Subject: Remote-controlled slope mower

Hello,

We make grounds-care machines and sell them through dealers. Their customers, mostly councils and orchard owners, still cut steep banks with brushcutters. We want a tracked remote-control lawn mower with a 500 mm cut, so that the operator can stand on safe ground. We expect to sell 600 a year.

It should work on slopes of 45 degrees in any direction, hold itself there when stopped, and mow 1,500 m² an hour. The operator sets the cutting height from the transmitter, at least from 30 to 130 mm. A shift is four hours, with stops for fuel. It works in wet grass, rain and dust, and is washed down afterwards.

To pass gates, fit a small trailer and run under branches, it may be 1,050 mm wide, 1,100 mm long and 600 mm high at any setting, and weigh 175 kg. Operators will drive it into trees, so the front must take a push of 1,200 N. It must stop when the operator says so or when the radio link is lost, and we have to CE-mark it.

Our dealers already service a 225 cc, 4.5 kW vertical-shaft petrol engine: three M8 bolts on a 203 mm circle, and a 22.2 mm shaft with a 4.76 mm key. Please use it. They also stock a rubber track 140 mm wide, with 32 links of 60 mm. Their chargers and lamps are 24 V, so keep to that.

The shop price should be about €7,000, which leaves some €3,200 for building it.

We have machining, sheet metal, tube work, welding and painting in house. Foundries, forges, moulders, extruders, pressing shops and electronics assemblers nearby supply us regularly.

Regards,
Product management

## Design

## What a 45-degree bank asks

My design weight is 140 kg, but the pieces add up to nearer 155 kg, an estimate until one is weighed. I size with 155.

- **Climbing:** 155 × 9.81 × sin 45° = 1,075 N. The sprocket has 11 teeth at 60 mm pitch, so its pitch radius is 105 mm, and each side needs 1,075 / 2 × 0.105 = 56 N m.
- **Across the slope:** if one track takes all 1,075 N at the floor, its beam, 145 mm higher, sees 156 N m of twist.
- **Output:** 0.5 m at 4 km/h is 2,000 m²/h, which leaves a quarter for overlap and turning.

## Where the deck, engine and power go

| Choice | Option | Result |
|---|---|---|
| Deck | ahead of the tracks | 818 mm of track + 800 mm of deck with its lips = 1,618 mm long; too long |
| | **between the tracks** | 520 mm deck in a 630 mm gap |
| Engine | fixed on top of the frame | rails at 330 + engine 292 = 622 mm; too high |
| | **on the deck, in an open frame** | about 536 mm with the deck fully up |
| Track power | battery alone | half the climbing draw, 890 W, for 4 h is 3.6 kWh, or 82 kg of lead-acid; some 220 kg in all |
| | hydrostatic | pumps or hoses must follow an engine that moves 130 mm up and 82 mm fore and aft |
| | **generator, small battery, electric motors** | only cables cross to the deck |

Raising the sprocket to 280 mm makes the track a triangle and lifts the drives clear of the ground. There is no suspension; the price aim decides that.

## A frame with no middle

The engine needs the middle open, so the strength lies at the sides. Each 4.76 mm side plate folds over into a rail, which a welded strip closes into a box. Two cross tubes join the sides.

The 3 mm track beams carry the wheels outside the plates. Two gussets per beam and three box-tube uprights inside each plate take the 156 N m up into the rail and rear member.

The bumper lies against the front tube. With 1,200 N at mid-span over 522 mm, the tube sees 157 N m. Its section modulus is about 3,500 mm³, so the stress is 45 MPa.

## Track drives

A 750 W motor at 3,000 rpm gives 2.39 N m. Through 30:1 at 90 % that is 64 N m, against 56 needed, with 130 N m at peak. The speed is 100 rpm × 11 × 60 mm = 4 km/h. A 5 N m spring brake holds about 150 N m at the sprocket and closes when power fails.

The sprocket runs on the gearbox's own bearings, its middle 33 mm outside the shaft's shoulder. The arch beside it is only a guard.

The idlers' axles slide in 45 mm slots. Threaded rods push them outward to tension the track.

## Lifting the engine with the deck

Four parallel arms, 220 mm long, keep the deck level. Deck, engine and generator weigh about 43 kg. At the top the arms reach 215 mm out, so they need 422 N × 0.215 = 91 N m. The actuators push about 60 mm above the pivots: 1,500 N together.

A single 1,500 N actuator would have no margin and, in the middle, would want the engine's place. I use two, one above each rail, at half their rating. They use 44 mm of a 50 mm stroke for cuts from 20 to 150 mm, and their screws lock themselves. Tie rods work the rear cranks.

## One shaft for blade and generator

The engine gives 4.5 kW / 335 rad/s = 13 N m at 3,200 rpm. The blade hub is also the pulley for the generator, which takes up to 5.5 N m and leaves 7.5 for cutting. Ribs and two belt walls stiffen the 3 mm deck; with a flat guard, they also shut the belt in.

Without a brake, the blade would run on after a stop. The engine therefore comes with a spring-applied flywheel brake, as is common on mowers, but a 24 V magnet holds it open instead of a hand lever. Blade, shaft, flywheel and generator have about 0.04 kg m² by estimate, so 5 N m stops them in 0.04 × 335 / 5 = 2.7 s.

Climbing at full load, the motors draw 2 × 37 A × 24 V = 1,780 W. The generator gives 1,500 W, and the battery adds the rest.

## Making 600 a year

Laser-cutting and folding need no press tools, which 600 machines would have to pay back. The wheels are cast because their hubs, webs and rims would otherwise mean much turning or welding.

| Pieces | Material | Process and what it asks |
|---|---|---|
| Side plates, beams, deck, ribs, lugs, levers | S235 | laser, fold; one gauge per piece, bend radii near the thickness |
| Cross members, uprights | S235 box tube | saw, drill |
| Bumper | S235 box tube | bend, drill; 80 mm bend radius |
| Box, lid, hoods, top cover | DC01 | laser, fold |
| Idlers, rollers | cast iron | sand-cast, bore; 2° draft |
| Sprockets | ductile iron | sand-cast with teeth, bore, broach |
| Axles, pivot pins, blade hub | C45 | turn |
| Tie rods | S235 | turn ends, cut threads |
| Spacers, crush tubes | 11SMnPb30 | turn |
| Blade | 42CrMo4 | laser, bend, harden, grind |

Frame and deck are welded, then powder-coated. Loose turned parts are zinc-plated.

**Bought:** engine, tracks, gear motors, actuators, generator, regulator, batteries, motor drivers, radio, lamps, 6204 bearings and fasteners. Two 12 V, 24 Ah lead-acid batteries suit the price and the dealers' chargers.

## Cables and stopping

The electrical box sits behind the frame, with a lapping lid, floor drains and two fans that blow through it. Leads leave through grommets high in its front wall. Those for the deck pass a clip and hang in a loop to a keyed connector, so the deck can move and be unplugged.

The stop button or key drops the main contactor: the drives lose power, their brakes close, the ignition is earthed and the flywheel brake stops the blade. The controller does the same on the transmitter's stop or lost pulses.

## Assembly and service

1. Weld and coat the frame, deck, levers and box.
2. Fit wheels, drives, sprockets, actuators, levers and cranks.
3. Build up the deck on a bench, raise it into the frame and pin it.
4. Connect the tie rods; lever on the tracks with the idlers slid in.
5. Fit out the box; add cover, lamps, hoods and bumper.

The belt is tightened from above by a jack bolt. One bolt holds the blade.

## Check against the brief

| Target | Verdict |
|---|---|
| 500 mm cut | met: the blade's tips sweep a 500 mm circle |
| Height of cut 30–130 mm | met: 20–150 |
| 45° in any direction | **missed nose up with the cut above 50 mm**, and no margin at 50 when moving off; across, it tips at 45° only with its centre of gravity 450 mm up, where just the tops of engine and box are; nose down to be worked out; grip and the engine's oil supply on the tilt to be tested, and the tilt its maker allows to be asked |
| Holding when stopped | brakes met: 150 against 56 N m; nose up, it stands on 45° only with the cut at 95 mm or lower, by estimate |
| 1,500 m²/h | to be tested; 2,000 without overlap |
| Four-hour shift | to be tested |
| 1,050 × 1,100 × 600 mm | met: 911 wide, 964 long at the lowest cut, about 536 high at the highest |
| 175 kg | met by estimate: 140 design weight, about 155 added up |
| 1,200 N on the front | met at cuts above 90 mm: 45 MPa in the front tube, about 120 in the bumper with the push at its outer end, against a yield of 235; to be tested below 90, where the deck's lip meets the trunk first |
| Stop, lost radio, CE | to be tested; the blade stands after 2.7 s by estimate; risk assessment and the stop circuit's performance level to be worked out |
| Rain, dust and washing | open: the fans' slots in the box's end walls need a filter and a splash guard, which aren't in the model yet; then to be tested |
| Engine, track, 24 V | met: three M8 on 203 mm, a 22.25 mm bore with a 4.8 mm keyway, 32 links of 60 mm, 24 V motors and lamps |
| €3,200 | not costed, to be priced before release; served by sheet work without press tools, lead-acid batteries and no suspension |

Weak spots, of which the first must change before release (the model still has the batteries in the box and the bumper against the front tube):

- The box behind the rear idlers sets the tipping limit nose up. By estimate the machine stands on 47° with the cut at 50 mm, 45° at 95 and 43° at 150, and moving off costs about 2°. The controller could ease starts and lower the deck to 50 mm at most on steep climbs, but that isn't in the model yet. It would leave too little margin, so the batteries must move from the box to just ahead of the front tube, and the bumper ahead of them, within the 136 mm of length to spare; this brings the centre of gravity 13 kg × 800 mm / 155 kg = 67 mm forward. The tipping angles nose up and nose down, also with the brakes closing on the way down, and the bumper's mounting under 1,200 N then have to be worked out again.
- The drives have only 14 % over the climbing torque before rolling resistance. This has to be measured on grass; if it takes up the 14 %, the gearboxes need a higher ratio, at the cost of speed.
- The blade's 2.7 s to standstill rest on an estimated inertia. The time has to be tested, also with a worn brake lining.
- At the lowest cut the skirts are 7 mm above the ground, and the deck's lip leads the bumper by 60 mm. Moved ahead of the batteries, which are 77 mm deep, the bumper leads again; if the skirts scrape, the limit switches must stop the deck at 30 mm, which leaves 17.

design.py (build123d, millimetres) builds the pieces and their assembly, and ends with product, the parts list, where each made piece names the folder of its shop programs. Its other words: bodies: what moves as one, the first standing still; joins: how the copies of a body hold; joints: a tree, each at 0 in the pose drawn; stops: copies that meet at the end of a range; loops: pins that close a linkage; couples: gears, screws, belts and cables; rolls: how it runs on the floor; cables: drawn only; order: each copy with the way it comes from, and how far; show: about six seconds of the product at work; along: threaded on before the wire is fixed; bends: pressed aside as the other moves; yearly: how many are made in a year; spec: the ratings, loads, sizes and flows of such a product; drives: what moves each axis. Part 1 of 4:

FILE: design.py
"""Tracked radio-controlled hybrid mower, 500 mm cut. The front looks toward -y, the machine's left is +x."""

import math
from functools import cache

from build123d import *


# Sheet and plate: stock gauges, and the inside radius of their bends
SKIN, SKIN_R = 1.52, 1.52
THIN, THIN_R = 1.9, 1.9
PLATE, PLATE_R = 3.04, 3.2
SIDE, SIDE_R = 4.76, 4.76
LUG, BAR, PAD = 4.76, 6.35, 9.53
EDGE_BREAK = 0.4  # small pieces are tumbled, long blanks brushed, open tube ends deburred; drawn on the cross bar only
M4_HOLE, M5_HOLE, M6_HOLE, M8_HOLE, M10_HOLE = 4.5, 5.5, 6.6, 9, 11
PIN_HOLE = 10.3
CLINCH_HOLE = {5: 6.4, 6: 8.7}
RIVET_NUT = {6: (9, 15), 8: (11, 16), 10: (13, 18)}  # outside diameter and length
WASHER = {6: (6.4, 12, 1.6), 8: (8.4, 16, 1.6), 10: (10.5, 20, 2)}
BIG_WASHER, CLEVIS_WASHER, BLADE_WASHER = (10.5, 30, 2.5), (10.5, 18, 1.6), (10.5, 28, 4)
HEXAGON = {3: (5.5, 2, 2.4), 4: (7, 2.8, 3.2), 5: (8, 3.5, 4.7), 6: (10, 4, 5.2), 8: (13, 5.3, 6.8), 10: (16, 6.4, 8.4)}  # flats, head, nut
PITCH = {3: 0.5, 4: 0.7, 5: 0.8, 6: 1, 8: 1.25, 10: 1.5, 22: 1.5}

# Running gear: a 140 x 60 x 32 rubber track round two idlers and a raised sprocket
TRACK_X, TRACK_W, TRACK_LINKS = 385, 140, 32
TRACK_CORD, TRACK_BACK, TRACK_RIB, TRACK_TREAD, TRACK_GUIDE = 9, 15, 18, 25, 23  # from the running face
AXLE_Y, IDLER_R, ROLLER_R = 304, 80, 65
AXLE_Z, ROLLER_Z = TRACK_TREAD + IDLER_R, TRACK_TREAD + ROLLER_R
SPROCKET_Y, SPROCKET_Z, SPROCKET_R, TEETH, TOOTH_H = 192, 280, 96, 11, 14
RIM_HALF, WEB_HALF, DRAFT, CAST_R = 11, 4, 2, 3
WHEEL_RIM, WHEEL_HUB_R, WHEEL_HUB, WHEEL_LIP_D = 9, 31, (-20, 22), 40
WHEEL_BEARING, BEARING_GAP = (20, 47, 14, 28.6), 6  # 6204: bore, outside, width, inner ring
WHEEL_SEAT_D = 46.98
BEARING_END = BEARING_GAP / 2 + WHEEL_BEARING[2]
CIRCLIP_D, CIRCLIP_GROOVE, CIRCLIP_T = 49.5, 1.85, 1.75  # DIN 472 for a 47 bore
AXLE_D, AXLE_SEAT_D, AXLE_TAP, SPACER_BORE = 25.4, 19.98, 24, 20.2
SPROCKET_RIM, SPROCKET_HUB_R, SPROCKET_HUB = 11, 30, (-33, 14)
SHAFT_D, SHAFT_KEY, KEYWAY_TO = 25, (8, 7, 40), 15.8  # DIN 6885 key in a 25 bore
SPROCKET_BORE, SPROCKET_SPIGOT = 25.02, (53, 16)

# Frame
FRAME_X, RAIL_W, RAIL_TOP, RAIL_BOTTOM, RAIL_RETURN = 297, 36, 330, 254, 45
RAIL_FRONT, RAIL_END, FRAME_REAR, SIDE_BOTTOM = -403, 138, 346, 128
THROAT_Y, TONGUE_Y, TONGUE_TOP = -225, -315, 180
DOZER_HOLES, DOZER_Z = (-238, -137, -45), 164
FRAME_FRONT = RAIL_FRONT - PLATE
STRIP_W, STRIP_END, STRIP_HOLE, STRIP_HOLE_Y, UPRIGHT_FOOT = 30, 105, 12, -350, 140
STRIP_X, STRIP_Z = FRAME_X - SIDE - STRIP_W / 2, RAIL_TOP - RAIL_RETURN - PLATE
TUBE, TUBE_TALL, TUBE_WALL, TUBE_R = 38.1, 50.8, 2.3, 4
UPRIGHT_L = RAIL_TOP - TUBE_TALL - UPRIGHT_FOOT
UPRIGHT_YS, UPRIGHT_WALL, UPRIGHT_CORNER = (-202, 86), 1.9, 3  # those under the rails
BEAM_X, BEAM_TOP, BEAM_END_Y, BEAM_END_R, BEAM_WEB_Y = 420, 145, 316, 33, 314
BEAM_INNER_X = 2 * TRACK_X - BEAM_X
AXLE_SLOT, WHEEL_SLOT_W, ROLLER_SLOT, IDLER_NOTCH_Y = (278, 323), 30, 124, 205
GUSSET_YS, GUSSET = (-185, 140), (60, 58)
TENSION_Y, TENSION_OUT, TENSION_ROD, TENSION_LUG = 207, 20, 130, (35, 34)
TAB_W, TAB_BACK, TAB_AHEAD, TAB_OUT = 36, 16, 18, 35
ARCH_X, ARCH_R, ARCH_BASE, ARCH_WINDOW = 442, 48, 68, (38, 56)
FOOT_X, FOOT_L, FOOT_BOLT_X, FOOT_BOLTS = 402, 184, 414, (-80, 0, 80)
FOOT_Z = BEAM_TOP + PAD
ARCH_Z = FOOT_Z + BAR
ARCH_BAND = 28
END_PLATE_D = 36
BUMPER_Z, BUMPER_T, BUMPER_WALL, BUMPER_CORNER = 304, 19.05, 3, 4.5
BUMPER_HALF, BUMPER_R, BUMPER_ANGLE, BUMPER_TAIL, BUMPER_BOLTS = 362, 80, 80, 30, (-251, -209, 209, 251)
CRUSH_TUBE, CRUSH_HOLE = (14.287, 10.5, BUMPER_T - BUMPER_WALL + 0.4), 14.5  # outside, bore and length: it stands proud and takes the bolt's force

# Track drives: offset spur gear motors
MOTOR_D, MOTOR_L, MOTOR_OFFSET, GEAR_RATIO = 100, 68, 60, 30
BRAKE_L = 26
GEARBOX_BOLTS = [(u, v) for u in (-38, 38) for v in (-32, 6)]
GEARBOX_PILOT, GEARBOX_PILOT_D, GEARBOX_PILOT_HOLE = -18, 20, 20.3
SHAFT_SHOULDER = TRACK_X + SPROCKET_HUB[0] - FRAME_X
SHAFT_END = TRACK_X + SPROCKET_HUB[1] - 1 - FRAME_X

# Deck lift: a parallelogram of four arms
PIVOT_Y, PIVOT_Z, CRANK_Y = -296, 307, 20
LEVER_LEAN, LEVER_PIN, LEVER_BAR = 4.5, 63, 112
ARM, HANGER_Z = 220, 220
CRANK_KNEE = (170, -6, 13)  # along the arm, below its line, and radius: it ducks under the track motor
SLEEVE_D, SLEEVE_HOLE, SLEEVE_L, BUSH = 23.812, 24, RAIL_W + 2, (16, 18, 24, 1)  # bush: bore, outside, flange and its thickness
RAIL_X = FRAME_X - RAIL_W / 2
LEVER_GAP = SLEEVE_L / 2 + BUSH[3] + 0.5
OUTER_X, INNER_X = RAIL_X + LEVER_GAP + BAR / 2, RAIL_X - LEVER_GAP - BAR / 2
HANGER_X = INNER_X - BAR - BUSH[3] - 0.5
PIN_D, PIN_HEAD, PIN_THREAD, PIN_RELIEF = 15.9, (24, 5), 20, (7.8, 3)
SPANNER_HOLE = (2.7, 4)  # in the rim of a pin's head, for a hook spanner
HANGER_HEAD = (22.225, 6)  # 7/8 inch across flats
ROD_PIN_SEAT, ROD_PIN_D, LONG_PIN, SHORT_PIN, ROD_PIN_THREAD = 10, 9.96, 65, 20, 13  # shoulder bolts 10 f9 with an M8 end, and their reamed seats
LEVER_PIN_L, CRANK_PIN_L, HANGER_PIN_L = 2 * LEVER_GAP + BAR + 0.3, 2 * LEVER_GAP, BAR + BUSH[3] + 0.8
CROSS_BAR_D, CROSS_BAR_WALL, CROSS_BAR_HALF = 22.225, 3.2, 314
ACTUATOR_X, ACTUATOR_Y, ACTUATOR_Z, ACTUATOR_TANG, EYE_SPACER = 282.4, -77, 364, 10, (15.875, 10.3, 6.8)
ACTUATOR_ROD_D = 20
CONDUIT_D, CONDUIT_R, CONDUIT_END = 13, 32, (23, 0)  # its end from the actuator's rear eye
CLEVIS_L, CLEVIS_W, CLEVIS_SLOT = 60, 20, 40  # DIN 71752 G 10 x 40
TIE_ROD_D, TIE_ROD_THREAD, TIE_ROD_L = 11.112, 30, CRANK_Y - PIVOT_Y - 2 * (CLEVIS_SLOT + 2)
LEAN = math.radians(LEVER_LEAN)
PIN_AT, BAR_AT = [(-r * math.sin(LEAN), r * math.cos(LEAN)) for r in (LEVER_PIN, LEVER_BAR)]
ARM_DROP = PIVOT_Z - HANGER_Z
ARM_AT = (math.sqrt(ARM**2 - ARM_DROP**2), -ARM_DROP)
ACTUATOR_RUN, ACTUATOR_RISE = ACTUATOR_Y - PIVOT_Y - PIN_AT[0], PIVOT_Z + PIN_AT[1] - ACTUATOR_Z
ACTUATOR_L = math.hypot(ACTUATOR_RUN, ACTUATOR_RISE)

# Deck, blade and generator
DECK_X, DECK_TOP, DECK_BOTTOM, DECK_FRONT, DECK_REAR, DECK_LIP, SKIRT_R = 260, 202, 95, -397, 365, 19, 8
FLAP_YS, FLAP_Z, FLAP_W, NARROW_FLAP_W, FLAP_GAP, FLAP_EYE_R, FLAP_CURL = (-381, 349), 185, 75, 42, 3, 4.4, 270
FLAP_EAR = 1.4  # each eye is so much wider than its leaf, on both sides, and keeps the leaves apart
FLAP_ROD_D, FLAP_ROD_HALF, FLAP_ROD_THREAD = 7.938, DECK_X + 12, 16
ENGINE_Y, ENGINE_PCD, ENGINE_BOLTS = -28, 203, (90, 210, 330)  # the mounting face of vertical-shaft engines
CUT_HEIGHT, CUT_RANGE = 108, (20, 150)
BLADE_T, BLADE_W, BLADE_HALF, BLADE_BEVEL = 3.42, 55, 248.8, 25  # its tips sweep a circle of 500
BLADE_EDGE = [(80, -34.5), (130, -24.5), (255, -24.5)]
WING_X, WING_Y, WING_L, WING_ANGLE, WING_R = (195, 244), 36, 18, 25, 9
CRANKSHAFT_D, CRANK_KEY, CRANK_SHOULDER, CRANK_END = 22.2, (4.76, 4.76, 38), -12, -67  # 7/8 inch keyed end
HUB_Z = CUT_HEIGHT + BLADE_T
HUB_L = DECK_TOP + CRANK_SHOULDER - HUB_Z
HUB_D, HUB_FLANGE, HUB_WAIST_D, HUB_BORE, HUB_KEYWAY = 74, 12, 42, 22.25, (4.8, 13.6)
DRIVE_PIN_X, DRIVE_PIN_D, DRIVE_PIN_L, DRIVE_PIN_SEAT = 28, 8, 16, 7.98  # ISO 2338 dowels, pressed into the hub
HUB_PLUG, HUB_PLUG_SEAT, BLADE_PILOT = (32.06, 8), 32, (16, 3)
BELT_Z, BELT_W, BELT_H, BELT_ANGLE, PULLEY_W, GROOVE_DEPTH = 180, 9.7, 8, 34, 33, 11  # V-belt of section XPZ, in grooves to ISO 4183
GENERATOR_Y, GENERATOR_D, GENERATOR_PULLEY_D, GENERATOR_BOLT = 180, 116, 59, 42
BELT_SPAN = GENERATOR_Y - ENGINE_Y  # for a datum length of 612
SLIDE_TRAVEL = (-23, 13)  # the generator's way in, to slip the belt on, and out, to take it up, as ISO 155 asks
SLIDE_HALF, SLIDE_FRONT, SLIDE_REAR, SLIDE_FLANGE = 92, -69, 75, 26
SLIDE_SLOTS = [(x, y) for x in (80, -80) for y in (-32, 32)]
SLIDE_BOLTS = [(x, BELT_SPAN + y + sum(SLIDE_TRAVEL) / 2) for x, y in SLIDE_SLOTS]
JACK_X, JACK_RISE, JACK_L, JACK_Y = 65, 17, 65, GENERATOR_Y + SLIDE_REAR + SLIDE_TRAVEL[1] + 12
RIB_YS, RIB_DEPTH, RIB_HAUNCH = (-100, 250), 38, (170, 70)  # the haunch starts at that x, and is so deep at the skirt
RIB_MIDDLE, BELT_WALL_HALF = sum(RIB_YS) / 2, (RIB_YS[1] - RIB_YS[0] - PLATE) / 2
BELT_WALL_X, GUARD_X, GUARD_TAPER = 53, 80, (12, 40)
GUARD_BOLT_X, GUARD_BOLT_YS = 71, (-115, 115)
REGULATOR, REGULATOR_AT, REGULATOR_BOLT = (90, 130, 48), (-150, 122), 58  # in the open air, on the deck
CLIP_D, CLIP_W, CLIP_BAND, CLIP_TAIL, CLIP_T = 20, 15, 1.5, 21, 1.6  # P-clip DIN 3016
FRAME_CLIP_X = -204  # its bolt
DECK_SOCKET, DECK_SOCKET_AT, DECK_SOCKET_SCREW = (40, 28, 30), (-100, 232, 350), 12
THROTTLE_X, THROTTLE_Y, THROTTLE_Z, THROTTLE_SCREW = 168, 166, 300, 14

# Lamp hoods
HOOD_FRONT, HOOD_DEPTH, HOOD_TOP, HOOD_X, HOOD_INNER_X, HOOD_FOOT_X, HOOD_BOLT_X = -420, 58, 405, 281, 161, 117, 99
HOOD_SLOTS, HOOD_SLOT_W, HOOD_SLOT_PITCH, HOOD_SLOT_L, HOOD_SLOT_TOP, HOOD_SLOT_SHIFT = 5, 7, 11, 100, (212, 377), 6
LAMP_X, LAMP_Y, LAMP_Z, LAMP_SCREW, ACCESS_HOLE = 208, -379, 361, 10, 12.5
LAMP_SCREW_XS = [s * LAMP_X + u * LAMP_SCREW for s in (1, -1) for u in (1, -1)]

# Electrical box, lid and top cover
BOX_X, BOX_FRONT, BOX_REAR, BOX_BOTTOM, BOX_TOP, BOX_LIP = 286, 310, 471, 270, 457, 32
SLOPE_Y, SLOPE_Z, LID_X, CHEEK_W = 398, 387, 289, 10
FLOOR_Z, WALL_Y = BOX_BOTTOM + SKIN, BOX_FRONT + SKIN
LIP_Y = BOX_REAR - SKIN
LID_GRIP = 6  # the lid hangs so far below the floor, for the fingers
SEAL_GAP, SEAL_H = 3, 4.2  # between front wall and lid, and the seal's free height
WALL_TOP = BOX_TOP - SKIN - SEAL_GAP
DRAIN_D, DRAINS = 8, [(x, y) for x in (276, -276) for y in (324, 456)]
BOX_BOLT_Z, BOX_BOLTS = RAIL_TOP - TUBE_TALL / 2, (-270, -120, 120, 270)
VENT_Y, VENT_Z, FAN, FAN_T, FAN_SCREWS = 392, 353, 92, 25, 82.5
VENT_RINGS = [(14, 8.5), (26, 5.5), (37, 5.5)]  # radius and width
GROMMET_X, GROMMET_Z, GROMMET_HOLE = 267, 424, 32
HINGE_X, HINGE_Y, HINGE_Z, HINGE_W, HINGE_SCREWS, HINGE_LEAF, LID_OPEN = 183, 305, 461, 46, (-13, 13), 21, 125
STOP_Y, PANEL_HOLE, METER_X, METER_CUT, KEY_X, LATCH_Z = 356, 22.3, -48, (54, 27), -163, 288
AERIAL_Y, AERIAL_Z, KEY_TURN, THUMB_SCREW_L = 338, 427, 90, 10
BATTERY, BATTERY_X, BATTERY_Y = (181, 77, 170), 113, 322  # 12 V 24 Ah, one each side of the stop button and well clear of the fans
FENCE_H, FENCE_LEG = 15, 50
FOAM_PAD, FOAM_PAD_Z = (150, 70), 318
STRAP_W, STRAP_Z, STRAP_SCREWS = 44, 400, (-12, 12)
DRIVER, DRIVER_X, DRIVER_Y, DRIVER_SCREW = (136, 28, 88), 160, 426, 55
DRIVER_PORTS = {"plus": -56, "minus": -36, "sensors": 28, "motor": 54}  # along its top
BUS_BAR_AT, BUS_BAR_SCREW, BUS_BAR_PITCH = (160, 457), 44, 16
DIN_RAIL, DIN_RAIL_AT, DIN_RAIL_SCREW = (35, 7.5, 52), (233, 358), 18  # EN 60715
BREAKER_W, BREAKER_X, FUSE_W, FUSE_X = 36, 226, 10, 250
SOLENOID_Z, SOLENOID_SCREW = 342, 27
BOARD, BOARD_Z, BOARD_HOLES, BOARD_LIFT, COVER_LIFT = (156, 84, 2), 344, (146, 74), 10, 25  # it stands upright, facing the rear
STAND_Y, STAND_HALF, STAND_WING = 402, 83, 16
BOARD_CORNER, BOARD_COVER_T, RECEIVER_SCREW, RECEIVER_DROP = 3, 3, 30, 4
TERMINAL_ROW, TERMINAL_PITCH, PLUG_ROW = -36, 5.08, 37
TERMINALS = {"right lamp": -58, "right lift": -44, "engine": -27, "lid": -8, "supply": 9, "contactor": 26, "left lift": 44, "left lamp": 58}
PLUGS = {"receiver": 0, "left driver": 52, "right driver": -52, "servo": -22, "left fan": 38, "right fan": -38}
COVER_X, COVER_FRONT, COVER_REAR, COVER_TOP, COVER_FLANGE, COVER_BAY, COVER_R = 293, 103, 298, 458, 20, (186, 165), 34
REAR_FLANGE_X = 212
SOCKET_X, SOCKET_Z, SOCKET_SCREW, SOCKET_TAB = -217, 405, 18, (58, 384)
POST, POST_Y, POST_TAP, BRACKET_X, BRACKET_Y, BRACKET_W = 19.05, 127, 18, 232, 281, 28
POST_L = COVER_TOP - SKIN - RAIL_TOP

X, Y, Z = Vector(1, 0, 0), Vector(0, 1, 0), Vector(0, 0, 1)
CUT = Mode.SUBTRACT
ON_FACE = (Align.CENTER, Align.CENTER, Align.MIN)


# Sketches and features that several pieces use


def beside(points, gap, closed=False):
    """The corners of a line that runs gap to the left of the given one."""
    corners, out = [Vector(p) for p in points], []
    for k, p in enumerate(corners):
        legs = [p - corners[k - 1]] * (closed or k > 0) + [corners[(k + 1) % len(corners)] - p] * (closed or k < len(corners) - 1)
        a, b = [Z.cross(leg.normalized()) for leg in (legs[0], legs[-1])]
        out.append(tuple(p + (a + b) * (gap / (1 + a.dot(b))))[:2])
    return out


def outline(points):
    """A polygon; a third number rounds that corner."""
    flat = [p[:2] for p in points]
    turning = sum(a[0] * b[1] - a[1] * b[0] for a, b in zip(flat, flat[1:] + flat[:1]))
    with BuildSketch() as shape:
        Polygon(*(flat if turning > 0 else flat[::-1]), align=None)
        for p in points:
            if len(p) > 2:
                fillet(shape.vertices().sort_by_distance((*p[:2], 0))[0], p[2])
    return shape.sketch


def folded(points, t, r):
    """The section of a folded sheet: the points follow one face, and the metal lies to their left."""
    face, back = list(points), beside(points, t)
    for k in range(1, len(points) - 1):
        a, b, c = map(Vector, points[k - 1 : k + 2])
        left = (b - a).cross(c - b).Z > 0
        face[k], back[k] = (*face[k], r + t * left), (*back[k], r + t * (not left))
    return outline(face + back[::-1])


def tangent(a, b):
    """The outward normal of the line that touches circles a and b (x, y, radius) on the right of the way from a to b."""
    way = Vector(b[:2]) - Vector(a[:2])
    lean = (a[2] - b[2]) / way.length
    return way.normalized() * lean - Z.cross(way.normalized()) * math.sqrt(1 - lean**2)


def link(*circles):
    """The outline that joins each circle (x, y, radius) to the next by their tangents."""
    with BuildSketch() as shape:
        for a, b in zip(circles, circles[1:]):
            ahead, back = tangent(a, b), tangent(b, a)
            add(outline([tuple(Vector(c[:2]) + n * c[2])[:2] for c, n in ((a, ahead), (b, ahead), (b, back), (a, back))]))
        for x, y, r in circles:
            with Locations((x, y)):
                Circle(r)
    return shape.sketch


def panel(x0, x1, y0, y1, r=0):
    return outline([(x, y, r) if r else (x, y) for x, y in ((x0, y0), (x1, y0), (x1, y1), (x0, y1))])


def block(x0, x1, y0, y1, z0, z1, r=0, mode=Mode.ADD):
    """A box between two corners, all edges rounded by r."""
    solid = Solid.make_box(x1 - x0, y1 - y0, z1 - z0, Plane((x0, y0, z0)))
    add(solid.fillet(r, solid.edges()) if r else solid, mode=mode)


def boss(start, way, d, length, mode=Mode.ADD):
    add(Solid.make_cylinder(d / 2, length, Plane(start, z_dir=way)), mode=mode)


def holes(starts, way, d, length):
    add([Solid.make_cylinder(d / 2, length, Plane(p, z_dir=way)) for p in starts], mode=CUT)


def turned(profile, mode=Mode.ADD):
    """A profile of (radius, z) corners, revolved about Z."""
    revolve(Plane.XZ * outline(profile), Axis.Z, mode=mode)


def drill_point(d):
    return d / 2 / math.tan(math.radians(59))


def blind(start, way, d, depth):
    """A drilled hole that ends in the drill's point."""
    section = outline([(0, 0), (d / 2, 0), (d / 2, depth), (0, depth + drill_point(d))])
    add(Plane(start, z_dir=way) * Solid.revolve((Plane.XZ * section).face(), 360, Axis.Z), mode=CUT)


def tapped(start, way, d, depth, drilled):
    blind(start, way, d - PITCH[d], drilled)
    holes([start], way, d, depth)


def socket(start, way, d, length):
    """A round socket with a key in its wall, on a bought unit."""
    mouth = Plane(Vector(start) + way * length, z_dir=way)
    boss(start, way, d, length)
    boss(mouth.origin, -way, d - 3, 4, CUT)
    extrude(mouth * panel(d / 2 - 2.3, d / 2 - 1, -0.8, 0.8), -4)


def polar(radius, degrees):
    return radius * math.cos(math.radians(degrees)), radius * math.sin(math.radians(degrees))


def across(y):
    """The plane of x and z at y; it looks toward the front."""
    return Plane.XZ.offset(-y)


def along(x):
    """The plane of y and z at x; it looks toward the left."""
    return Plane.YZ.offset(x)


SLOPE = Plane((0, (SLOPE_Y + BOX_REAR) / 2 - 3, (BOX_TOP + SLOPE_Z) / 2 + 3 * (BOX_TOP - SLOPE_Z) / (BOX_REAR - SLOPE_Y)), x_dir=X, z_dir=(0, BOX_TOP - SLOPE_Z, BOX_REAR - SLOPE_Y))


# The welded frame


def make_left_side_plate():
    """The side plate with the rail folded over at its top; x = 0 is its outer face."""
    bend, notch = SIDE + SIDE_R, MOTOR_D / 2 + 1.5
    with BuildPart() as plate:
        with BuildSketch(along(-SIDE)):
            add(outline([(RAIL_FRONT, RAIL_TOP - bend), (RAIL_FRONT, RAIL_BOTTOM), (THROAT_Y, RAIL_BOTTOM, 36), (THROAT_Y, TONGUE_TOP, 36), (TONGUE_Y, TONGUE_TOP, 20),
                         (TONGUE_Y, SIDE_BOTTOM, 5), (BEAM_WEB_Y, SIDE_BOTTOM, 5), (BEAM_WEB_Y, 205, 20), (FRAME_REAR, 240, 20), (FRAME_REAR, RAIL_TOP, 24),
                         (SPROCKET_Y, RAIL_TOP), (SPROCKET_Y, RAIL_TOP - bend - 4), (RAIL_END, RAIL_TOP - bend - 4), (RAIL_END, RAIL_TOP - bend)]))
            with Locations((SPROCKET_Y, SPROCKET_Z + MOTOR_OFFSET)):
                Circle(notch, mode=CUT)
            with Locations([(y, DOZER_Z) for y in DOZER_HOLES]):
                Circle(M10_HOLE / 2, mode=CUT)
            with Locations([(SPROCKET_Y + u, SPROCKET_Z + v) for u, v in GEARBOX_BOLTS]):
                Circle(M8_HOLE / 2, mode=CUT)
            with Locations((SPROCKET_Y, SPROCKET_Z + GEARBOX_PILOT)):
                Circle(GEARBOX_PILOT_HOLE / 2, mode=CUT)
        extrude(amount=SIDE)
        rail = folded([(0, RAIL_TOP - bend - 1), (0, RAIL_TOP), (-RAIL_W, RAIL_TOP), (-RAIL_W, RAIL_TOP - RAIL_RETURN)], SIDE, SIDE_R)
        extrude(across(RAIL_END) * rail, RAIL_END - RAIL_FRONT)
        holes([(0, y, PIVOT_Z) for y in (PIVOT_Y, CRANK_Y)], -X, SLEEVE_HOLE, RAIL_W)
        holes([(-RAIL_W / 2, POST_Y, RAIL_TOP)], -Z, M6_HOLE, SIDE)
    return plate.part


def make_right_side_plate():
    with BuildPart() as plate:
        add(mirror(make_left_side_plate(), Plane.YZ, mode=Mode.PRIVATE))
    return plate.part


def make_rail_cap():
    with BuildPart() as cap:
        height, r = RAIL_TOP - RAIL_BOTTOM, SIDE + SIDE_R
        extrude(outline([(-RAIL_W / 2, -height), (RAIL_W / 2, -height), (RAIL_W / 2, 0, r), (-RAIL_W / 2, 0, r)]), PLATE)
    return cap.part


def make_rail_strip():
    """It closes the rail into a box, which bears the twist of the track beam and shields the lamp's lead"""
    with BuildPart() as strip:
        extrude(panel(-STRIP_W / 2, STRIP_W / 2, RAIL_FRONT, STRIP_END), PLATE)
        holes([(0, STRIP_HOLE_Y, 0)], Z, STRIP_HOLE, PLATE)
    return strip.part


def make_upright():
    """It braces the side plate against the rear member or the rail"""
    with BuildPart() as upright:
        extrude(flat_tube(UPRIGHT_WALL, UPRIGHT_CORNER), UPRIGHT_L)
    return upright.part


def flat_tube(wall, corner):
    with BuildSketch() as section:
        RectangleRounded(BUMPER_T, TUBE, corner)
        RectangleRounded(BUMPER_T - 2 * wall, TUBE - 2 * wall, corner - wall, mode=CUT)
    return section.sketch


def box_tube(depth, height, half):
    """A length of box tube along X, its top at z = 0."""
    with BuildPart() as tube:
        with BuildSketch(Plane.YZ), Locations((0, -height / 2)):
            RectangleRounded(depth, height, TUBE_R)
            RectangleRounded(depth - 2 * TUBE_WALL, height - 2 * TUBE_WALL, TUBE_R - TUBE_WALL, mode=CUT)
        extrude(amount=half, both=True)
    return tube.part


def make_front_member():
    with BuildPart() as member:
        add(box_tube(TUBE, TUBE, FRAME_X - RAIL_W))
        holes([(x, -TUBE / 2, BUMPER_Z - RAIL_TOP) for x in BUMPER_BOLTS], Y, RIVET_NUT[10][0], 5)
        holes([(s * HOOD_BOLT_X, 0, 0) for s in (1, -1)], -Z, RIVET_NUT[8][0], 5)
        holes([(x, LAMP_Y - FRAME_FRONT - TUBE / 2, 0) for x in LAMP_SCREW_XS], -Z, M6_HOLE, 5)
        holes([(x, LAMP_Y - FRAME_FRONT - TUBE / 2, -TUBE) for x in LAMP_SCREW_XS], Z, ACCESS_HOLE, 5)  # for the lamps' screws
    return member.part


def make_rear_member():
    with BuildPart() as member:
        add(box_tube(TUBE, TUBE_TALL, FRAME_X - SIDE))
        holes([(x, TUBE / 2, BOX_BOLT_Z - RAIL_TOP) for x in BOX_BOLTS], -Y, RIVET_NUT[8][0], 5)
        holes([(FRAME_CLIP_X, -TUBE / 2, BOX_BOLT_Z - RAIL_TOP)], Y, RIVET_NUT[6][0], 5)
    return member.part


def beam_flange(top):
    """A round-ended flange about the end axles, with their slots and the roller's hole."""
    with BuildSketch() as flange:
        SlotCenterToCenter(2 * BEAM_END_Y, 2 * BEAM_END_R)
        add(panel(-BEAM_WEB_Y, BEAM_WEB_Y, 0, top))
        with Locations([(s * sum(AXLE_SLOT) / 2, 0) for s in (1, -1)]):
            SlotCenterToCenter(AXLE_SLOT[1] - AXLE_SLOT[0], M10_HOLE, mode=CUT)
        with Locations((0, ROLLER_Z - AXLE_Z)):
            Circle(M10_HOLE / 2, mode=CUT)
    return flange.sketch


def make_track_beam():
    """The shelf and its outer flange, alike at both ends; the origin is on the track's middle plane at the height of the end axles."""
    inner, outer, top = FRAME_X - TRACK_X, BEAM_X - TRACK_X, BEAM_TOP - AXLE_Z
    with BuildPart() as beam:
        extrude(Plane.XZ * folded([(outer, top / 2), (outer, top), (inner, top)], PLATE, PLATE_R), BEAM_WEB_Y, both=True)
        extrude(along(outer) * beam_flange(top / 2), -PLATE)
        with BuildSketch(Plane.XY.offset(top)):
            SlotOverall(ROLLER_SLOT, WHEEL_SLOT_W, rotation=90)
            with Locations((0, BEAM_WEB_Y), (0, -BEAM_WEB_Y)):
                SlotOverall(2 * (BEAM_WEB_Y - IDLER_NOTCH_Y), WHEEL_SLOT_W, rotation=90)
        extrude(amount=-PLATE, mode=CUT)
    return beam.part


def make_beam_cheek():
    """The inner flange, welded under the shelf."""
    with BuildPart() as cheek:
        extrude(beam_flange(BEAM_TOP - PLATE - AXLE_Z), PLATE / 2, both=True)
    return cheek.part


def make_gusset():
    """Its heel is cut off to clear the seam, and its toe stands over the beam's cheek."""
    with BuildPart() as gusset:
        w, h = GUSSET
        extrude(outline([(8, 0), (w, 0), (w, 6), (6, h), (0, h), (0, 8)]), BAR / 2, both=True)
    return gusset.part


def foot_outline():
    return panel(FOOT_X - FOOT_BOLT_X, ARCH_X - FOOT_BOLT_X, -FOOT_L / 2, FOOT_L / 2, 2)


def make_arch_pad():
    with BuildPart() as pad:
        extrude(foot_outline(), PAD)
        holes([(0, y, 0) for y in FOOT_BOLTS], Z, 8, PAD)
    return pad.part


def make_tension_lug():
    out, w = TENSION_LUG
    with BuildPart() as lug:
        extrude(outline([(0, -w / 2), (out, -w / 2, 4), (out, w / 2, 4), (0, w / 2)]), BAR / 2, both=True)
        holes([(TENSION_OUT, 0, -BAR)], Z, M10_HOLE, 2 * BAR)
    return lug.part


def eye_lug(height, foot, r, t, hole):
    """A lug that stands on y = -height, with its hole at the origin."""
    with BuildPart() as lug:
        with BuildSketch():
            add(link((0, -height, foot), (0, 0, r)))
            add(panel(-2 * foot, 2 * foot, -height - 2 * foot, -height), mode=CUT)
            Circle(hole / 2, mode=CUT)
        extrude(amount=t / 2, both=True)
    return lug.part


def make_actuator_lug():
    return eye_lug(ACTUATOR_Z - RAIL_TOP, 13, 12, LUG, PIN_HOLE)


def ring(outside, bore, length, edge=0.5):
    with BuildPart() as part:
        a, b = bore / 2, outside / 2
        turned([(a, 0), (b - edge, 0), (b, edge), (b, length - edge), (b - edge, length), (a, length)] if edge else [(a, 0), (b, 0), (b, length), (a, length)])
    return part.part


def make_pivot_sleeve():
    return ring(SLEEVE_D, BUSH[1], SLEEVE_L)


# Running gear


def wheel_section(radius, rim, hub_r, hub):
    """The section of a casting that parts at z = 0: a solid hub from hub[0] to hub[1], web and rim, with draft and fillets."""
    lean = math.tan(math.radians(DRAFT))
    half = lambda s, end: [(0, end), (hub_r - abs(end) * lean, end), (hub_r, s * WEB_HALF, CAST_R), (radius - rim, s * WEB_HALF, CAST_R),
                           (radius - rim + RIM_HALF * lean, s * RIM_HALF, 1.5), (radius - RIM_HALF * lean, s * RIM_HALF, 1.5)]
    return [*half(-1, hub[0]), (radius, 0), *half(1, hub[1])[::-1]]


def windows(count, sketch_at):
    """Windows through a cast web, with draft to both sides; sketch_at(grow) gives one."""
    grow = 2 * RIM_HALF * math.tan(math.radians(DRAFT))
    one = Solid.make_loft([Pos(Z=s * RIM_HALF) * sketch_at(abs(s) * grow).wire() for s in (-1, 0, 1)], ruled=True)
    add([Rot(Z=360 * k / count) * one for k in range(count)], mode=CUT)


def wheel_casting(radius, hub):
    inner, outer = WHEEL_HUB_R + CAST_R + 1.5, radius - WHEEL_RIM - CAST_R - 1.5
    with BuildPart() as casting:
        turned(wheel_section(radius, WHEEL_RIM, WHEEL_HUB_R, hub))
        windows(6, lambda grow: Face(Wire.make_circle((outer - inner) / 2 + grow, Plane(((inner + outer) / 2, 0, 0)))))
    return casting.part


def wheel(radius):
    """One bore takes both bearings, between a lip and a circlip"""
    (start, end), seat, lip = WHEEL_HUB, WHEEL_SEAT_D / 2, WHEEL_LIP_D / 2
    groove = [(seat, BEARING_END + CIRCLIP_GROOVE), (CIRCLIP_D / 2, BEARING_END + CIRCLIP_GROOVE), (CIRCLIP_D / 2, BEARING_END), (seat, BEARING_END)]
    with BuildPart() as part:
        add(wheel_casting(radius, WHEEL_HUB))
        turned([(0, end), (seat + 1, end), (seat, end - 1), *groove, (seat, -BEARING_END), (lip, -BEARING_END), (lip, start), (0, start)], CUT)
    return part.part


def make_idler():
    return wheel(IDLER_R)


def make_roller():
    return wheel(ROLLER_R)


def sprocket_window(grow):
    inner, outer = SPROCKET_HUB_R + CAST_R + 1.5 - grow, SPROCKET_R - SPROCKET_RIM - CAST_R - 1.5 + grow
    with BuildSketch() as window:
        Circle(outer)
        Circle(inner, mode=CUT)
        add(panel(10 - grow, SPROCKET_R, 10 - grow, SPROCKET_R), mode=Mode.INTERSECT)
        fillet(window.vertices(), 9 + grow)
    return window.sketch


def sprocket_casting(hub):
    """Rim, teeth, four spokes and a solid hub that reaches from hub[0] to hub[1]."""
    lean, root, tip = math.tan(math.radians(DRAFT)), SPROCKET_R - 5, SPROCKET_R + TOOTH_H
    tooth = lambda less: outline([(root, less - 13), (tip - less, less - 6, 3), (tip - less, 6 - less, 3), (root, 13 - less)])
    with BuildPart() as casting:
        turned(wheel_section(SPROCKET_R, SPROCKET_RIM, SPROCKET_HUB_R, hub))
        one = Solid.make_loft([Pos(Z=z) * tooth(abs(z) * lean).wire() for z in (-7, 0, 7)], ruled=True)
        add([Rot(Z=360 * k / TEETH) * one for k in range(TEETH)])
        windows(4, sprocket_window)
    return casting.part


def make_sprocket():
    (start, end), bore = SPROCKET_HUB, SPROCKET_BORE / 2
    with BuildPart() as sprocket:
        add(sprocket_casting(SPROCKET_HUB))
        turned([(0, start), (bore + 0.5, start), (bore, start + 0.5), (bore, end), (0, end)], CUT)
        spigot, top = SPROCKET_SPIGOT[0] / 2, start + SPROCKET_SPIGOT[1]
        turned([(spigot - 1, start), (SPROCKET_HUB_R + 1, start), (SPROCKET_HUB_R + 1, top), (spigot, top), (spigot, start + 1)], CUT)
        block(0, KEYWAY_TO, -SHAFT_KEY[0] / 2, SHAFT_KEY[0] / 2, start, end, mode=CUT)
    return sprocket.part


def make_end_plate():
    """It holds the sprocket against the shaft's shoulder"""
    return ring(END_PLATE_D, M10_HOLE, BAR, edge=0)


AXLE_START, AXLE_END = BEAM_INNER_X + PLATE - TRACK_X, BEAM_X - PLATE - TRACK_X - 0.5
AXLE_SPACER_L = BEAM_X - PLATE - TRACK_X - BEARING_END


def make_axle():
    """Half a millimetre short, so that its bolt clamps the spacers and inner rings"""
    r, seat = AXLE_D / 2, AXLE_SEAT_D / 2
    with BuildPart() as axle:
        turned([(0, AXLE_START), (r - 1, AXLE_START), (r, AXLE_START + 1), (r, -BEARING_END), (seat, -BEARING_END), (seat, AXLE_END - 1), (seat - 1, AXLE_END), (0, AXLE_END)])
        holes([(0, 0, AXLE_START)], Z, 10 - PITCH[10], AXLE_END - AXLE_START)
        holes([(0, 0, AXLE_START), (0, 0, AXLE_END - AXLE_TAP)], Z, 10, AXLE_TAP)
    return axle.part


def make_bearing_spacer():
    return ring(AXLE_D, SPACER_BORE, BEARING_GAP)


def make_axle_spacer():
    return ring(AXLE_D, SPACER_BORE, AXLE_SPACER_L)


def make_tension_tab():
    """It lies on z = 0 under the axle bolt; its flange, toward +x, takes the rod."""
    with BuildPart() as tab:
        extrude(Plane.XZ * folded([(-TAB_BACK, 0), (TAB_AHEAD, 0), (TAB_AHEAD, TAB_OUT)], PLATE, PLATE_R), TAB_W / 2, both=True)
        for s in (1, -1):
            extrude(along(TAB_AHEAD) * outline([(s * TAB_W / 2, TAB_OUT - 6), (s * TAB_W / 2, TAB_OUT), (s * (TAB_W / 2 - 6), TAB_OUT)]), -PLATE, mode=CUT)
        holes([(0, 0, 0)], Z, M10_HOLE, PLATE)
        holes([(TAB_AHEAD, 0, TENSION_OUT)], -X, 10.2, PLATE)
    return tab.part


def make_arch():
    """A guard, which stands clear of the sprocket. The origin is on the sprocket's axis, z = 0 the inner face."""
    foot, (half, rise) = ARCH_Z - SPROCKET_Z, ARCH_WINDOW
    with BuildPart() as arch:
        with BuildSketch():
            add(link((0, foot, ARCH_BASE - PLATE - 0.1), (0, 0, ARCH_R - PLATE - 0.1)))
            add(link((0, foot, half), (0, foot + rise - half + 4, half - 4)), mode=CUT)
            add(panel(-100, 100, foot - 100, foot), mode=CUT)
        extrude(amount=PLATE)
    return arch.part


ARCH_LEAN = math.asin((ARCH_BASE - ARCH_R) / (SPROCKET_Z - ARCH_Z))


def make_arch_band():
    """A strip rolled round the arch, flush with its outer face."""
    apex, foot = ARCH_R / math.sin(ARCH_LEAN), ARCH_Z - SPROCKET_Z + PLATE * math.sin(ARCH_LEAN)
    half = (apex - foot) * math.tan(ARCH_LEAN)
    with BuildPart() as band:
        extrude(Pos(Z=PLATE) * folded([(half, foot), (0, apex), (-half, foot)], PLATE, ARCH_R - PLATE), -ARCH_BAND)
    return band.part


def make_arch_foot():
    with BuildPart() as foot:
        extrude(foot_outline(), BAR)
        holes([(0, y, 0) for y in FOOT_BOLTS], Z, M8_HOLE, BAR)
    return foot.part


# Deck lift


def lever(tall, arm):
    """A lever about its pivot: tall reaches the cross bar, and with arm it carries the deck."""
    knee = Vector(CRANK_KNEE[:2]).rotate(Axis.Z, -math.degrees(math.asin(ARM_DROP / ARM)))
    with BuildPart() as part:
        with BuildSketch() as shape:
            add(link((0, 0, 20 if arm else 21), (*BAR_AT, 17) if tall else (*PIN_AT, 14)))
            if arm:
                add(link((0, 0, 19), *[(knee.X, knee.Y, CRANK_KNEE[2])] * (not tall), (*ARM_AT, 16 if tall else 14)))
                with Locations(ARM_AT):
                    Circle(PIN_HOLE / 2, mode=CUT)
            Circle((PIN_HOLE if arm else BUSH[0] + 0.2) / 2, mode=CUT)
            with Locations(PIN_AT):
                Circle(ROD_PIN_SEAT / 2, mode=CUT)
            if tall:
                with Locations(BAR_AT):
                    Circle(CROSS_BAR_D / 2 + 0.15, mode=CUT)
        extrude(amount=BAR / 2, both=True)
    return part.part


def make_outer_lever():
    return lever(tall=True, arm=False)


def make_inner_lever():
    return lever(tall=True, arm=True)


def make_rear_crank():
    return lever(tall=False, arm=True)


def make_cross_bar():
    with BuildPart() as bar:
        with BuildSketch(Plane.YZ):
            Circle(CROSS_BAR_D / 2)
            Circle(CROSS_BAR_D / 2 - CROSS_BAR_WALL, mode=CUT)
        extrude(amount=CROSS_BAR_HALF, both=True)
        chamfer(bar.edges().filter_by(GeomType.CIRCLE).group_by(SortBy.RADIUS)[-1], EDGE_BREAK)
    return bar.part


def pin_shank(length):
    """The corners of a pin below its head, which bears on z = 0; the nut is drawn to 20 N m against the shoulder."""
    relief, end = PIN_RELIEF[0] / 2, -length - PIN_THREAD
    return [(PIN_D / 2, 0), (PIN_D / 2, -length), (relief, -length), (relief, -length - PIN_RELIEF[1]), (5, -length - PIN_RELIEF[1]), (5, end + 1), (4, end), (0, end)]


def shoulder_pin(length):
    head, high = PIN_HEAD[0] / 2, PIN_HEAD[1]
    with BuildPart() as pin:
        turned([(0, high), (head - 1, high), (head, high - 1), (head, 0), *pin_shank(length)])
        blind((head, 0, high / 2), -X, *SPANNER_HOLE)
    return pin.part


def make_lever_pin():
    return shoulder_pin(LEVER_PIN_L)


def make_crank_pin():
    return shoulder_pin(CRANK_PIN_L)


def make_hanger_pin():
    """It goes in from the engine's side, where a socket reaches its head"""
    with BuildPart() as pin:
        extrude(hexagon(HANGER_HEAD[0]), HANGER_HEAD[1])
        turned([(0, 0), *pin_shank(HANGER_PIN_L)])
    return pin.part


def make_eye_spacer():
    return ring(*EYE_SPACER)


def threaded_rod(d, half, thread, thread_l):
    """A rod along Z about its middle, with a thread cut on each end; a thicker rod is first turned down there."""
    r, end = d / 2, thread / 2
    neck = [(r, half - thread_l - 4), (end, half - thread_l - 3)] if d > thread else [(r, half - thread_l), (end, half - thread_l)]
    upper = [*neck, (end, half - 1), (end - 1, half), (0, half)]
    with BuildPart() as rod:
        turned([(x, -z) for x, z in upper[::-1]] + upper)
    return rod.part


def make_tie_rod():
    return threaded_rod(TIE_ROD_D, TIE_ROD_L / 2, 10, TIE_ROD_THREAD)


# Deck and blade


def make_deck():
    """The origin is on the blade's axis, in the top face."""
    front, rear, depth, flat = DECK_FRONT - ENGINE_Y, DECK_REAR - ENGINE_Y, DECK_BOTTOM - DECK_TOP, DECK_X - PLATE - PLATE_R - 2
    room, reach = BELT_WALL_X - 2, GENERATOR_PULLEY_D / 2 + 1.5
    with BuildPart() as deck:
        extrude(across(rear - 5) * folded([(DECK_X, depth), (DECK_X, 0), (-DECK_X, 0), (-DECK_X, depth)], PLATE, PLATE_R), rear - front - 10)
        fillet(deck.edges().filter_by(Axis.X).group_by(Axis.Z)[0], SKIRT_R)
        extrude(Plane.YZ * folded([(rear + DECK_LIP, -DECK_LIP), (rear, 0), (front, 0), (front - DECK_LIP, -DECK_LIP)], PLATE, PLATE_R), flat, both=True)
        holes([(-DECK_X, y - ENGINE_Y, FLAP_Z - DECK_TOP) for y in FLAP_YS], X, 8.4, 2 * DECK_X)
        with BuildSketch():
            Circle(31)
            with Locations([polar(ENGINE_PCD / 2, a) for a in ENGINE_BOLTS]):
                Circle(M8_HOLE / 2)
            add(panel(-room, room, BELT_SPAN + SLIDE_TRAVEL[0] - reach, BELT_SPAN + SLIDE_TRAVEL[1] + reach, 12))  # under the generator's slide
            with Locations(SLIDE_BOLTS):
                Circle(RIVET_NUT[8][0] / 2)
            with Locations([(REGULATOR_AT[0], REGULATOR_AT[1] - ENGINE_Y + s * REGULATOR_BOLT) for s in (1, -1)]):
                Circle(CLINCH_HOLE[6] / 2)
        extrude(amount=-PLATE, mode=CUT)
    return deck.part


def rib_end(depth):
    """The corners where a rib deepens to prop the skirt; y = 0 is the deck's underside, and the heel clears the fold."""
    skirt = DECK_X - PLATE
    return [(RIB_HAUNCH[0], -depth, 40), (skirt, -RIB_HAUNCH[1]), (skirt, -5), (skirt - 5, 0)]


def make_deck_rib():
    """From skirt to skirt, ahead of the engine and behind the generator. With its ribs, the deck's first resonance lies
    at about 70 Hz, above the engine's 53 turns a second"""
    half = rib_end(RIB_DEPTH)
    with BuildPart() as rib:
        extrude(outline(half + [(-p[0], *p[1:]) for p in half[::-1]]), PLATE / 2, both=True)
    return rib.part


def make_side_rib():
    """From the belt wall, on whose flange it stands, to the skirt"""
    wall, depth = BELT_WALL_X + PLATE, RIB_DEPTH - PLATE
    with BuildPart() as rib:
        extrude(outline([(wall, 0), (wall, 5 - depth), (wall + 5, -depth), *rib_end(depth)]), PLATE / 2, both=True)
    return rib.part


def guard_edge(half):
    """The corners along one side of the belt guard, and of the flange that carries it."""
    less, run = GUARD_TAPER
    return [(GUARD_X - less, -half), (GUARD_X, run - half), (GUARD_X, half - run), (GUARD_X - less, half)]


def make_belt_wall():
    """A beam under engine and generator, and one side of the belt's closed room; z = 0 is the deck's underside"""
    half = BELT_WALL_HALF
    with BuildPart() as wall:
        extrude(Plane.XZ * folded([(BELT_WALL_X, 0), (BELT_WALL_X, -RIB_DEPTH), (GUARD_X, -RIB_DEPTH)], PLATE, PLATE_R), half, both=True)
        extrude(outline([(0, -half), *guard_edge(half), (0, half)]), -RIB_DEPTH, mode=Mode.INTERSECT)
        holes([(GUARD_BOLT_X, y, -RIB_DEPTH) for y in GUARD_BOLT_YS], Z, CLINCH_HOLE[6], PLATE)
    return wall.part


def make_generator_slide():
    """The origin is on the generator's axis, in the underside; the jack bolt pulls at the flange"""
    with BuildPart() as slide:
        extrude(Plane.YZ * folded([(SLIDE_FRONT, 0), (SLIDE_REAR, 0), (SLIDE_REAR, SLIDE_FLANGE)], PLATE, PLATE_R), SLIDE_HALF, both=True)
        with BuildSketch():
            Circle(GENERATOR_PULLEY_D / 2 + 1.5)
            with GridLocations(2 * GENERATOR_BOLT, 0, 2, 1):
                Circle(M8_HOLE / 2)
            with Locations(SLIDE_SLOTS):
                SlotCenterToCenter(SLIDE_TRAVEL[1] - SLIDE_TRAVEL[0], M8_HOLE, rotation=90)
        extrude(amount=PLATE, mode=CUT)
        holes([(JACK_X, SLIDE_REAR, JACK_RISE)], -Y, M6_HOLE, PLATE)
    return slide.part


def make_jack_lug():
    """A fork, into which the slide's bolt drops; a nut on each side sets the belt's tension"""
    with BuildPart() as lug:
        extrude(outline([(-16, -JACK_RISE), (16, -JACK_RISE), (11, 7, 2), (-11, 7, 2)]), LUG / 2, both=True)
        extrude(link((0, 0, M6_HOLE / 2), (0, 10, M6_HOLE / 2)), LUG, both=True, mode=CUT)
    return lug.part


def make_hanger_lug():
    return eye_lug(HANGER_Z - DECK_TOP, 22, 16, BAR, BUSH[1])


def make_throttle_bracket():
    rise = THROTTLE_Z - DECK_TOP
    with BuildPart() as bracket:
        extrude(outline([(-16, -rise), (16, -rise), (23, -14), (23, 12, 5), (-23, 12, 5), (-23, -14)]), LUG)
        holes([(s * THROTTLE_SCREW, 0, 0) for s in (1, -1)], Z, M5_HOLE, LUG)
    return bracket.part


def make_cable_post():
    """It carries the socket for the hanging harness, whose middle is the origin"""
    rise, w = DECK_SOCKET_AT[2] - DECK_TOP, DECK_SOCKET[0] / 2
    with BuildPart() as post:
        extrude(outline([(-w, -rise), (w, -rise), (w, 10, 4), (-w, 10, 4)]), LUG)
        holes([(s * DECK_SOCKET_SCREW, 0, 0) for s in (1, -1)], Z, M5_HOLE, LUG)
    return post.part

def make_belt_guard():
    """The floor of the belt's room, which fits closely round the hub's rim; the origin is midway between the ribs"""
    half = guard_edge(BELT_WALL_HALF + PLATE)
    with BuildPart() as guard:
        extrude(outline(half + [(-x, -y) for x, y in half]), THIN)
        holes([(0, ENGINE_Y - RIB_MIDDLE, 0)], Z, HUB_D + 4, THIN)
        holes([(s * GUARD_BOLT_X, y, 0) for s in (1, -1) for y in GUARD_BOLT_YS], Z, M6_HOLE, THIN)
    return guard.part


def flap(width):
    """It hangs from a curled eye about the X axis."""
    leaf = lambda low: panel(-FLAP_EYE_R - THIN, -FLAP_EYE_R, low, 0)
    with BuildPart() as part:
        with BuildSketch(Plane.YZ):
            Circle(FLAP_EYE_R + THIN)
            Circle(FLAP_EYE_R, mode=CUT)
            add(outline([(0, 0), (-20, 0), (-20, -20), polar(30, 180 - FLAP_CURL)]), mode=CUT)
            add(leaf(-8))
        extrude(amount=width / 2 + FLAP_EAR, both=True)
        extrude(Plane.YZ * leaf(DECK_BOTTOM - FLAP_Z), width / 2, both=True)
    return part.part


def make_flap():
    return flap(FLAP_W)


def make_narrow_flap():
    return flap(NARROW_FLAP_W)


def make_flap_rod():
    return threaded_rod(FLAP_ROD_D, FLAP_ROD_HALF, 8, FLAP_ROD_THREAD)


def blade_blank():
    """The bar, of full width to its tips, with a raised wing behind each, before the edges are ground"""
    edge, back, (inner, outer) = BLADE_EDGE[1], BLADE_W / 2, WING_X
    root, tip = back + 5, polar(WING_L, WING_ANGLE)
    half = [(115, -back), edge, (BLADE_HALF, edge[1]), (BLADE_HALF, 20), (outer, root - 1), (outer, root), (inner, root), (inner, back, 4)]
    with BuildPart() as blank:
        extrude(outline(half + [(-p[0], -p[1], *p[2:]) for p in half]), BLADE_T)
        wing = along(inner) * folded([(root - 1, 0), (WING_Y, 0), (WING_Y + tip[0], tip[1])], BLADE_T, WING_R)
        for turn in (0, 180):
            extrude(Rot(Z=turn) * wing, outer - inner)
        holes([(0, 0, 0)], Z, BLADE_PILOT[0] + 0.2, BLADE_T)
        holes([(s * DRIVE_PIN_X, 0, 0) for s in (1, -1)], Z, DRIVE_PIN_D + 0.3, BLADE_T)
    return blank.part


def make_blade():
    """It turns clockwise, seen from above"""
    high = BLADE_T + 1
    inside = beside(BLADE_EDGE, high / math.tan(math.radians(BLADE_BEVEL)))
    wedges = [Wire.make_polygon([(*a, 0), (*b, high), (*c, high), (*c, 0)]) for a, b, c in zip(BLADE_EDGE, inside, beside(BLADE_EDGE, -2))]
    with BuildPart() as blade:
        add(blade_blank())
        add([Rot(Z=turn) * Solid.make_loft(wedges, ruled=True) for turn in (0, 180)], mode=CUT)
    return blade.part


def pulley_rim(d, z):
    """The corners of a pulley's V-groove about z, from below."""
    foot = BELT_W / 2 - GROOVE_DEPTH * math.tan(math.radians(BELT_ANGLE / 2))
    return [(d / 2, z - BELT_W / 2), (d / 2 - GROOVE_DEPTH, z - foot), (d / 2 - GROOVE_DEPTH, z + foot), (d / 2, z + BELT_W / 2)]


def make_blade_hub():
    """The blade's flange at z = 0, and the generator's driving pulley at the top"""
    r, waist, bore, seat = HUB_D / 2, HUB_WAIST_D / 2, HUB_BORE / 2, HUB_PLUG_SEAT / 2
    with BuildPart() as hub:
        turned([(bore, HUB_PLUG[1]), (seat, HUB_PLUG[1]), (seat, 0.5), (seat + 0.5, 0), (r - 1, 0), (r, 1), (r, HUB_FLANGE), (waist, HUB_FLANGE), (waist, HUB_L - PULLEY_W),
                (r, HUB_L - PULLEY_W), *pulley_rim(HUB_D, BELT_Z - HUB_Z), (r, HUB_L - 1), (r - 1, HUB_L), (bore + 0.5, HUB_L), (bore, HUB_L - 0.5)])
        block(0, HUB_KEYWAY[1], -HUB_KEYWAY[0] / 2, HUB_KEYWAY[0] / 2, 0, HUB_L, mode=CUT)
        holes([(s * DRIVE_PIN_X, 0, 0) for s in (1, -1)], Z, DRIVE_PIN_SEAT, HUB_FLANGE)
    return hub.part


def make_hub_plug():
    """It closes the hub's broached bore, so that the bolt clamps the blade on solid steel, and its pilot centres the blade"""
    r, high, pilot, long = HUB_PLUG[0] / 2, HUB_PLUG[1], BLADE_PILOT[0] / 2, BLADE_PILOT[1]
    with BuildPart() as plug:
        turned([(0, -long), (pilot - 0.5, -long), (pilot, 0.5 - long), (pilot, 0), (r, 0), (r, high - 0.8), (r - 0.8, high), (0, high)])
        holes([(0, 0, -long)], Z, BLADE_WASHER[0], long + high)
    return plug.part


# Bumper, hoods and top cover


def make_bumper():
    with BuildPart() as bumper:
        with BuildLine() as path:
            middle = Line((0, 0), (BUMPER_HALF, 0))
            corner = JernArc(middle @ 1, X, BUMPER_R, BUMPER_ANGLE)
            PolarLine(corner @ 1, BUMPER_TAIL, BUMPER_ANGLE)
        with BuildSketch(Plane.YZ):
            add(flat_tube(BUMPER_WALL, BUMPER_CORNER))
        sweep(path=path.wire())
        mirror(about=Plane.YZ)
        holes([(x, 0, 0) for x in BUMPER_BOLTS], Y, M10_HOLE, BUMPER_T)
        holes([(x, 0, 0) for x in BUMPER_BOLTS], -Y, CRUSH_HOLE, BUMPER_T)
    return bumper.part


def make_crush_tube():
    return ring(*CRUSH_TUBE)


def make_hood_strip():
    """One strip makes the roofs and inner walls of both hoods; it lies on z = 0, its front edge at y = 0."""
    top = HOOD_TOP - RAIL_TOP
    half = [(HOOD_X, top), (HOOD_INNER_X, top), (HOOD_FOOT_X, THIN)]
    with BuildPart() as strip:
        extrude(Plane.XZ * folded(half + [(-x, z) for x, z in half[::-1]], THIN, THIN_R), -HOOD_DEPTH)
        holes([(s * HOOD_BOLT_X, FRAME_FRONT + TUBE / 2 - HOOD_FRONT - THIN, 0) for s in (1, -1)], Z, M8_HOLE, THIN)
    return strip.part


def make_hood_face():
    """The origin is its upper outer corner."""
    low, (x, z) = RAIL_TOP - 5 - HOOD_TOP, HOOD_SLOT_TOP
    with BuildPart() as face:
        with BuildSketch():
            add(outline([(0, 0), (HOOD_INNER_X - HOOD_X, 0, 2 * THIN), (HOOD_FOOT_X - 4 - HOOD_X, low), (-25, low, 2), (0, -31, 2)]))
            with Locations([(x - HOOD_X - k * HOOD_SLOT_SHIFT, z - HOOD_TOP - k * HOOD_SLOT_PITCH) for k in range(HOOD_SLOTS)]):
                SlotOverall(HOOD_SLOT_L, HOOD_SLOT_W, mode=CUT)
        extrude(amount=THIN / 2, both=True)
    return face.part


def make_top_cover():
    """The origin is at the middle of its front edge, in the top face."""
    depth, bay, bend = COVER_REAR - COVER_FRONT, COVER_BAY[1] - COVER_FRONT, SKIN + SKIN_R
    flat, ear, side_end = COVER_X - bend - 1.5, COVER_BAY[0], depth - COVER_R - 4
    edge = lambda at, s: folded([(at, -COVER_FLANGE), (at, 0), (at - s * 12, 0)][::s], SKIN, SKIN_R)
    with BuildPart() as cover:
        half = [(ear, bay, 10), (ear, bend + 1), (flat, bend + 1), (flat, depth, COVER_R), (REAR_FLANGE_X + 3, depth), (REAR_FLANGE_X + 3, depth - bend - 2)]
        extrude(outline(half + [(-p[0], *p[1:]) for p in half[::-1]]), -SKIN)
        for s in (1, -1):
            extrude(across(side_end) * edge(s * COVER_X, s), side_end - bend - 1.5)
            extrude(along(s * ear) * edge(0, -1), s * (flat - ear))
        corners = cover.edges().filter_by(lambda e: abs(e.length - SKIN) < 0.01).group_by(Axis.Z)[0]
        fillet([corners.sort_by_distance(at)[0] for s in (1, -1) for at in ((s * COVER_X, side_end, 0), (s * ear, 0, 0))], 8)
        extrude(Plane.YZ * edge(depth, 1), REAR_FLANGE_X, both=True)
        with BuildSketch(across(0)):
            w, low = SOCKET_TAB[0] / 2, SOCKET_TAB[1] - COVER_TOP
            add(outline([(SOCKET_X - w, 8 - COVER_FLANGE), (SOCKET_X - w, low, 8), (SOCKET_X + w, low, 8), (SOCKET_X + w, 8 - COVER_FLANGE)]))
            with Locations((SOCKET_X, SOCKET_Z - COVER_TOP)):
                Circle(PANEL_HOLE / 2, mode=CUT)
                with GridLocations(2 * SOCKET_SCREW, 0, 2, 1):
                    Circle(M4_HOLE / 2, mode=CUT)
        extrude(amount=-SKIN)
        holes([(s * x, y - COVER_FRONT, 0) for s in (1, -1) for x, y in ((RAIL_X, POST_Y), (BRACKET_X, BRACKET_Y))], -Z, M6_HOLE, SKIN)
    return cover.part


def make_post():
    with BuildPart() as post:
        Box(POST, POST, POST_L, align=ON_FACE)
        tapped((0, 0, 0), Z, 6, POST_TAP, POST_TAP + 4)
        tapped((0, 0, POST_L), -Z, 6, POST_TAP, POST_TAP + 4)
    return post.part


def make_cover_bracket():
    """Spot-welded to the box's front wall, at y = 0"""
    with BuildPart() as bracket:
        extrude(Plane.YZ * folded([(0, -30), (0, 0), (BRACKET_Y - BOX_FRONT - 11, 0)], THIN, THIN_R), BRACKET_W / 2, both=True)
        holes([(0, BRACKET_Y - BOX_FRONT, 0)], -Z, CLINCH_HOLE[6], THIN)
    return bracket.part


# Electrical box; the origin of its pieces is the middle of its lower front edge

BOX = Vector(0, BOX_FRONT, BOX_BOTTOM)
BOX_LINE = [(y - BOX_FRONT, z - BOX_BOTTOM) for y, z in ((BOX_REAR, BOX_BOTTOM), (BOX_REAR, SLOPE_Z), (SLOPE_Y, BOX_TOP), (BOX_FRONT, BOX_TOP))]
LID_LINE = [(BOX_REAR - BOX_FRONT, -LID_GRIP), *BOX_LINE[1:]]
FLOOR_SCREWS = [(x + s * half, y) for (x, y), half in [*(((u * DRIVER_X, DRIVER_Y), DRIVER_SCREW) for u in (1, -1)), (BUS_BAR_AT, BUS_BAR_SCREW)] for s in (1, -1)]
DIN_RAIL_SCREWS = [(DIN_RAIL_AT[0] + s * DIN_RAIL_SCREW, DIN_RAIL_AT[1]) for s in (1, -1)]
BOARD_POSTS = [(u * BOARD_HOLES[0] / 2, BOARD_Z + v * BOARD_HOLES[1] / 2) for u in (1, -1) for v in (1, -1)]
HINGE_XS = [s * HINGE_X + u for s in (1, -1) for u in HINGE_SCREWS]
STRAP_XS = [s * BATTERY_X + u for s in (1, -1) for u in STRAP_SCREWS]
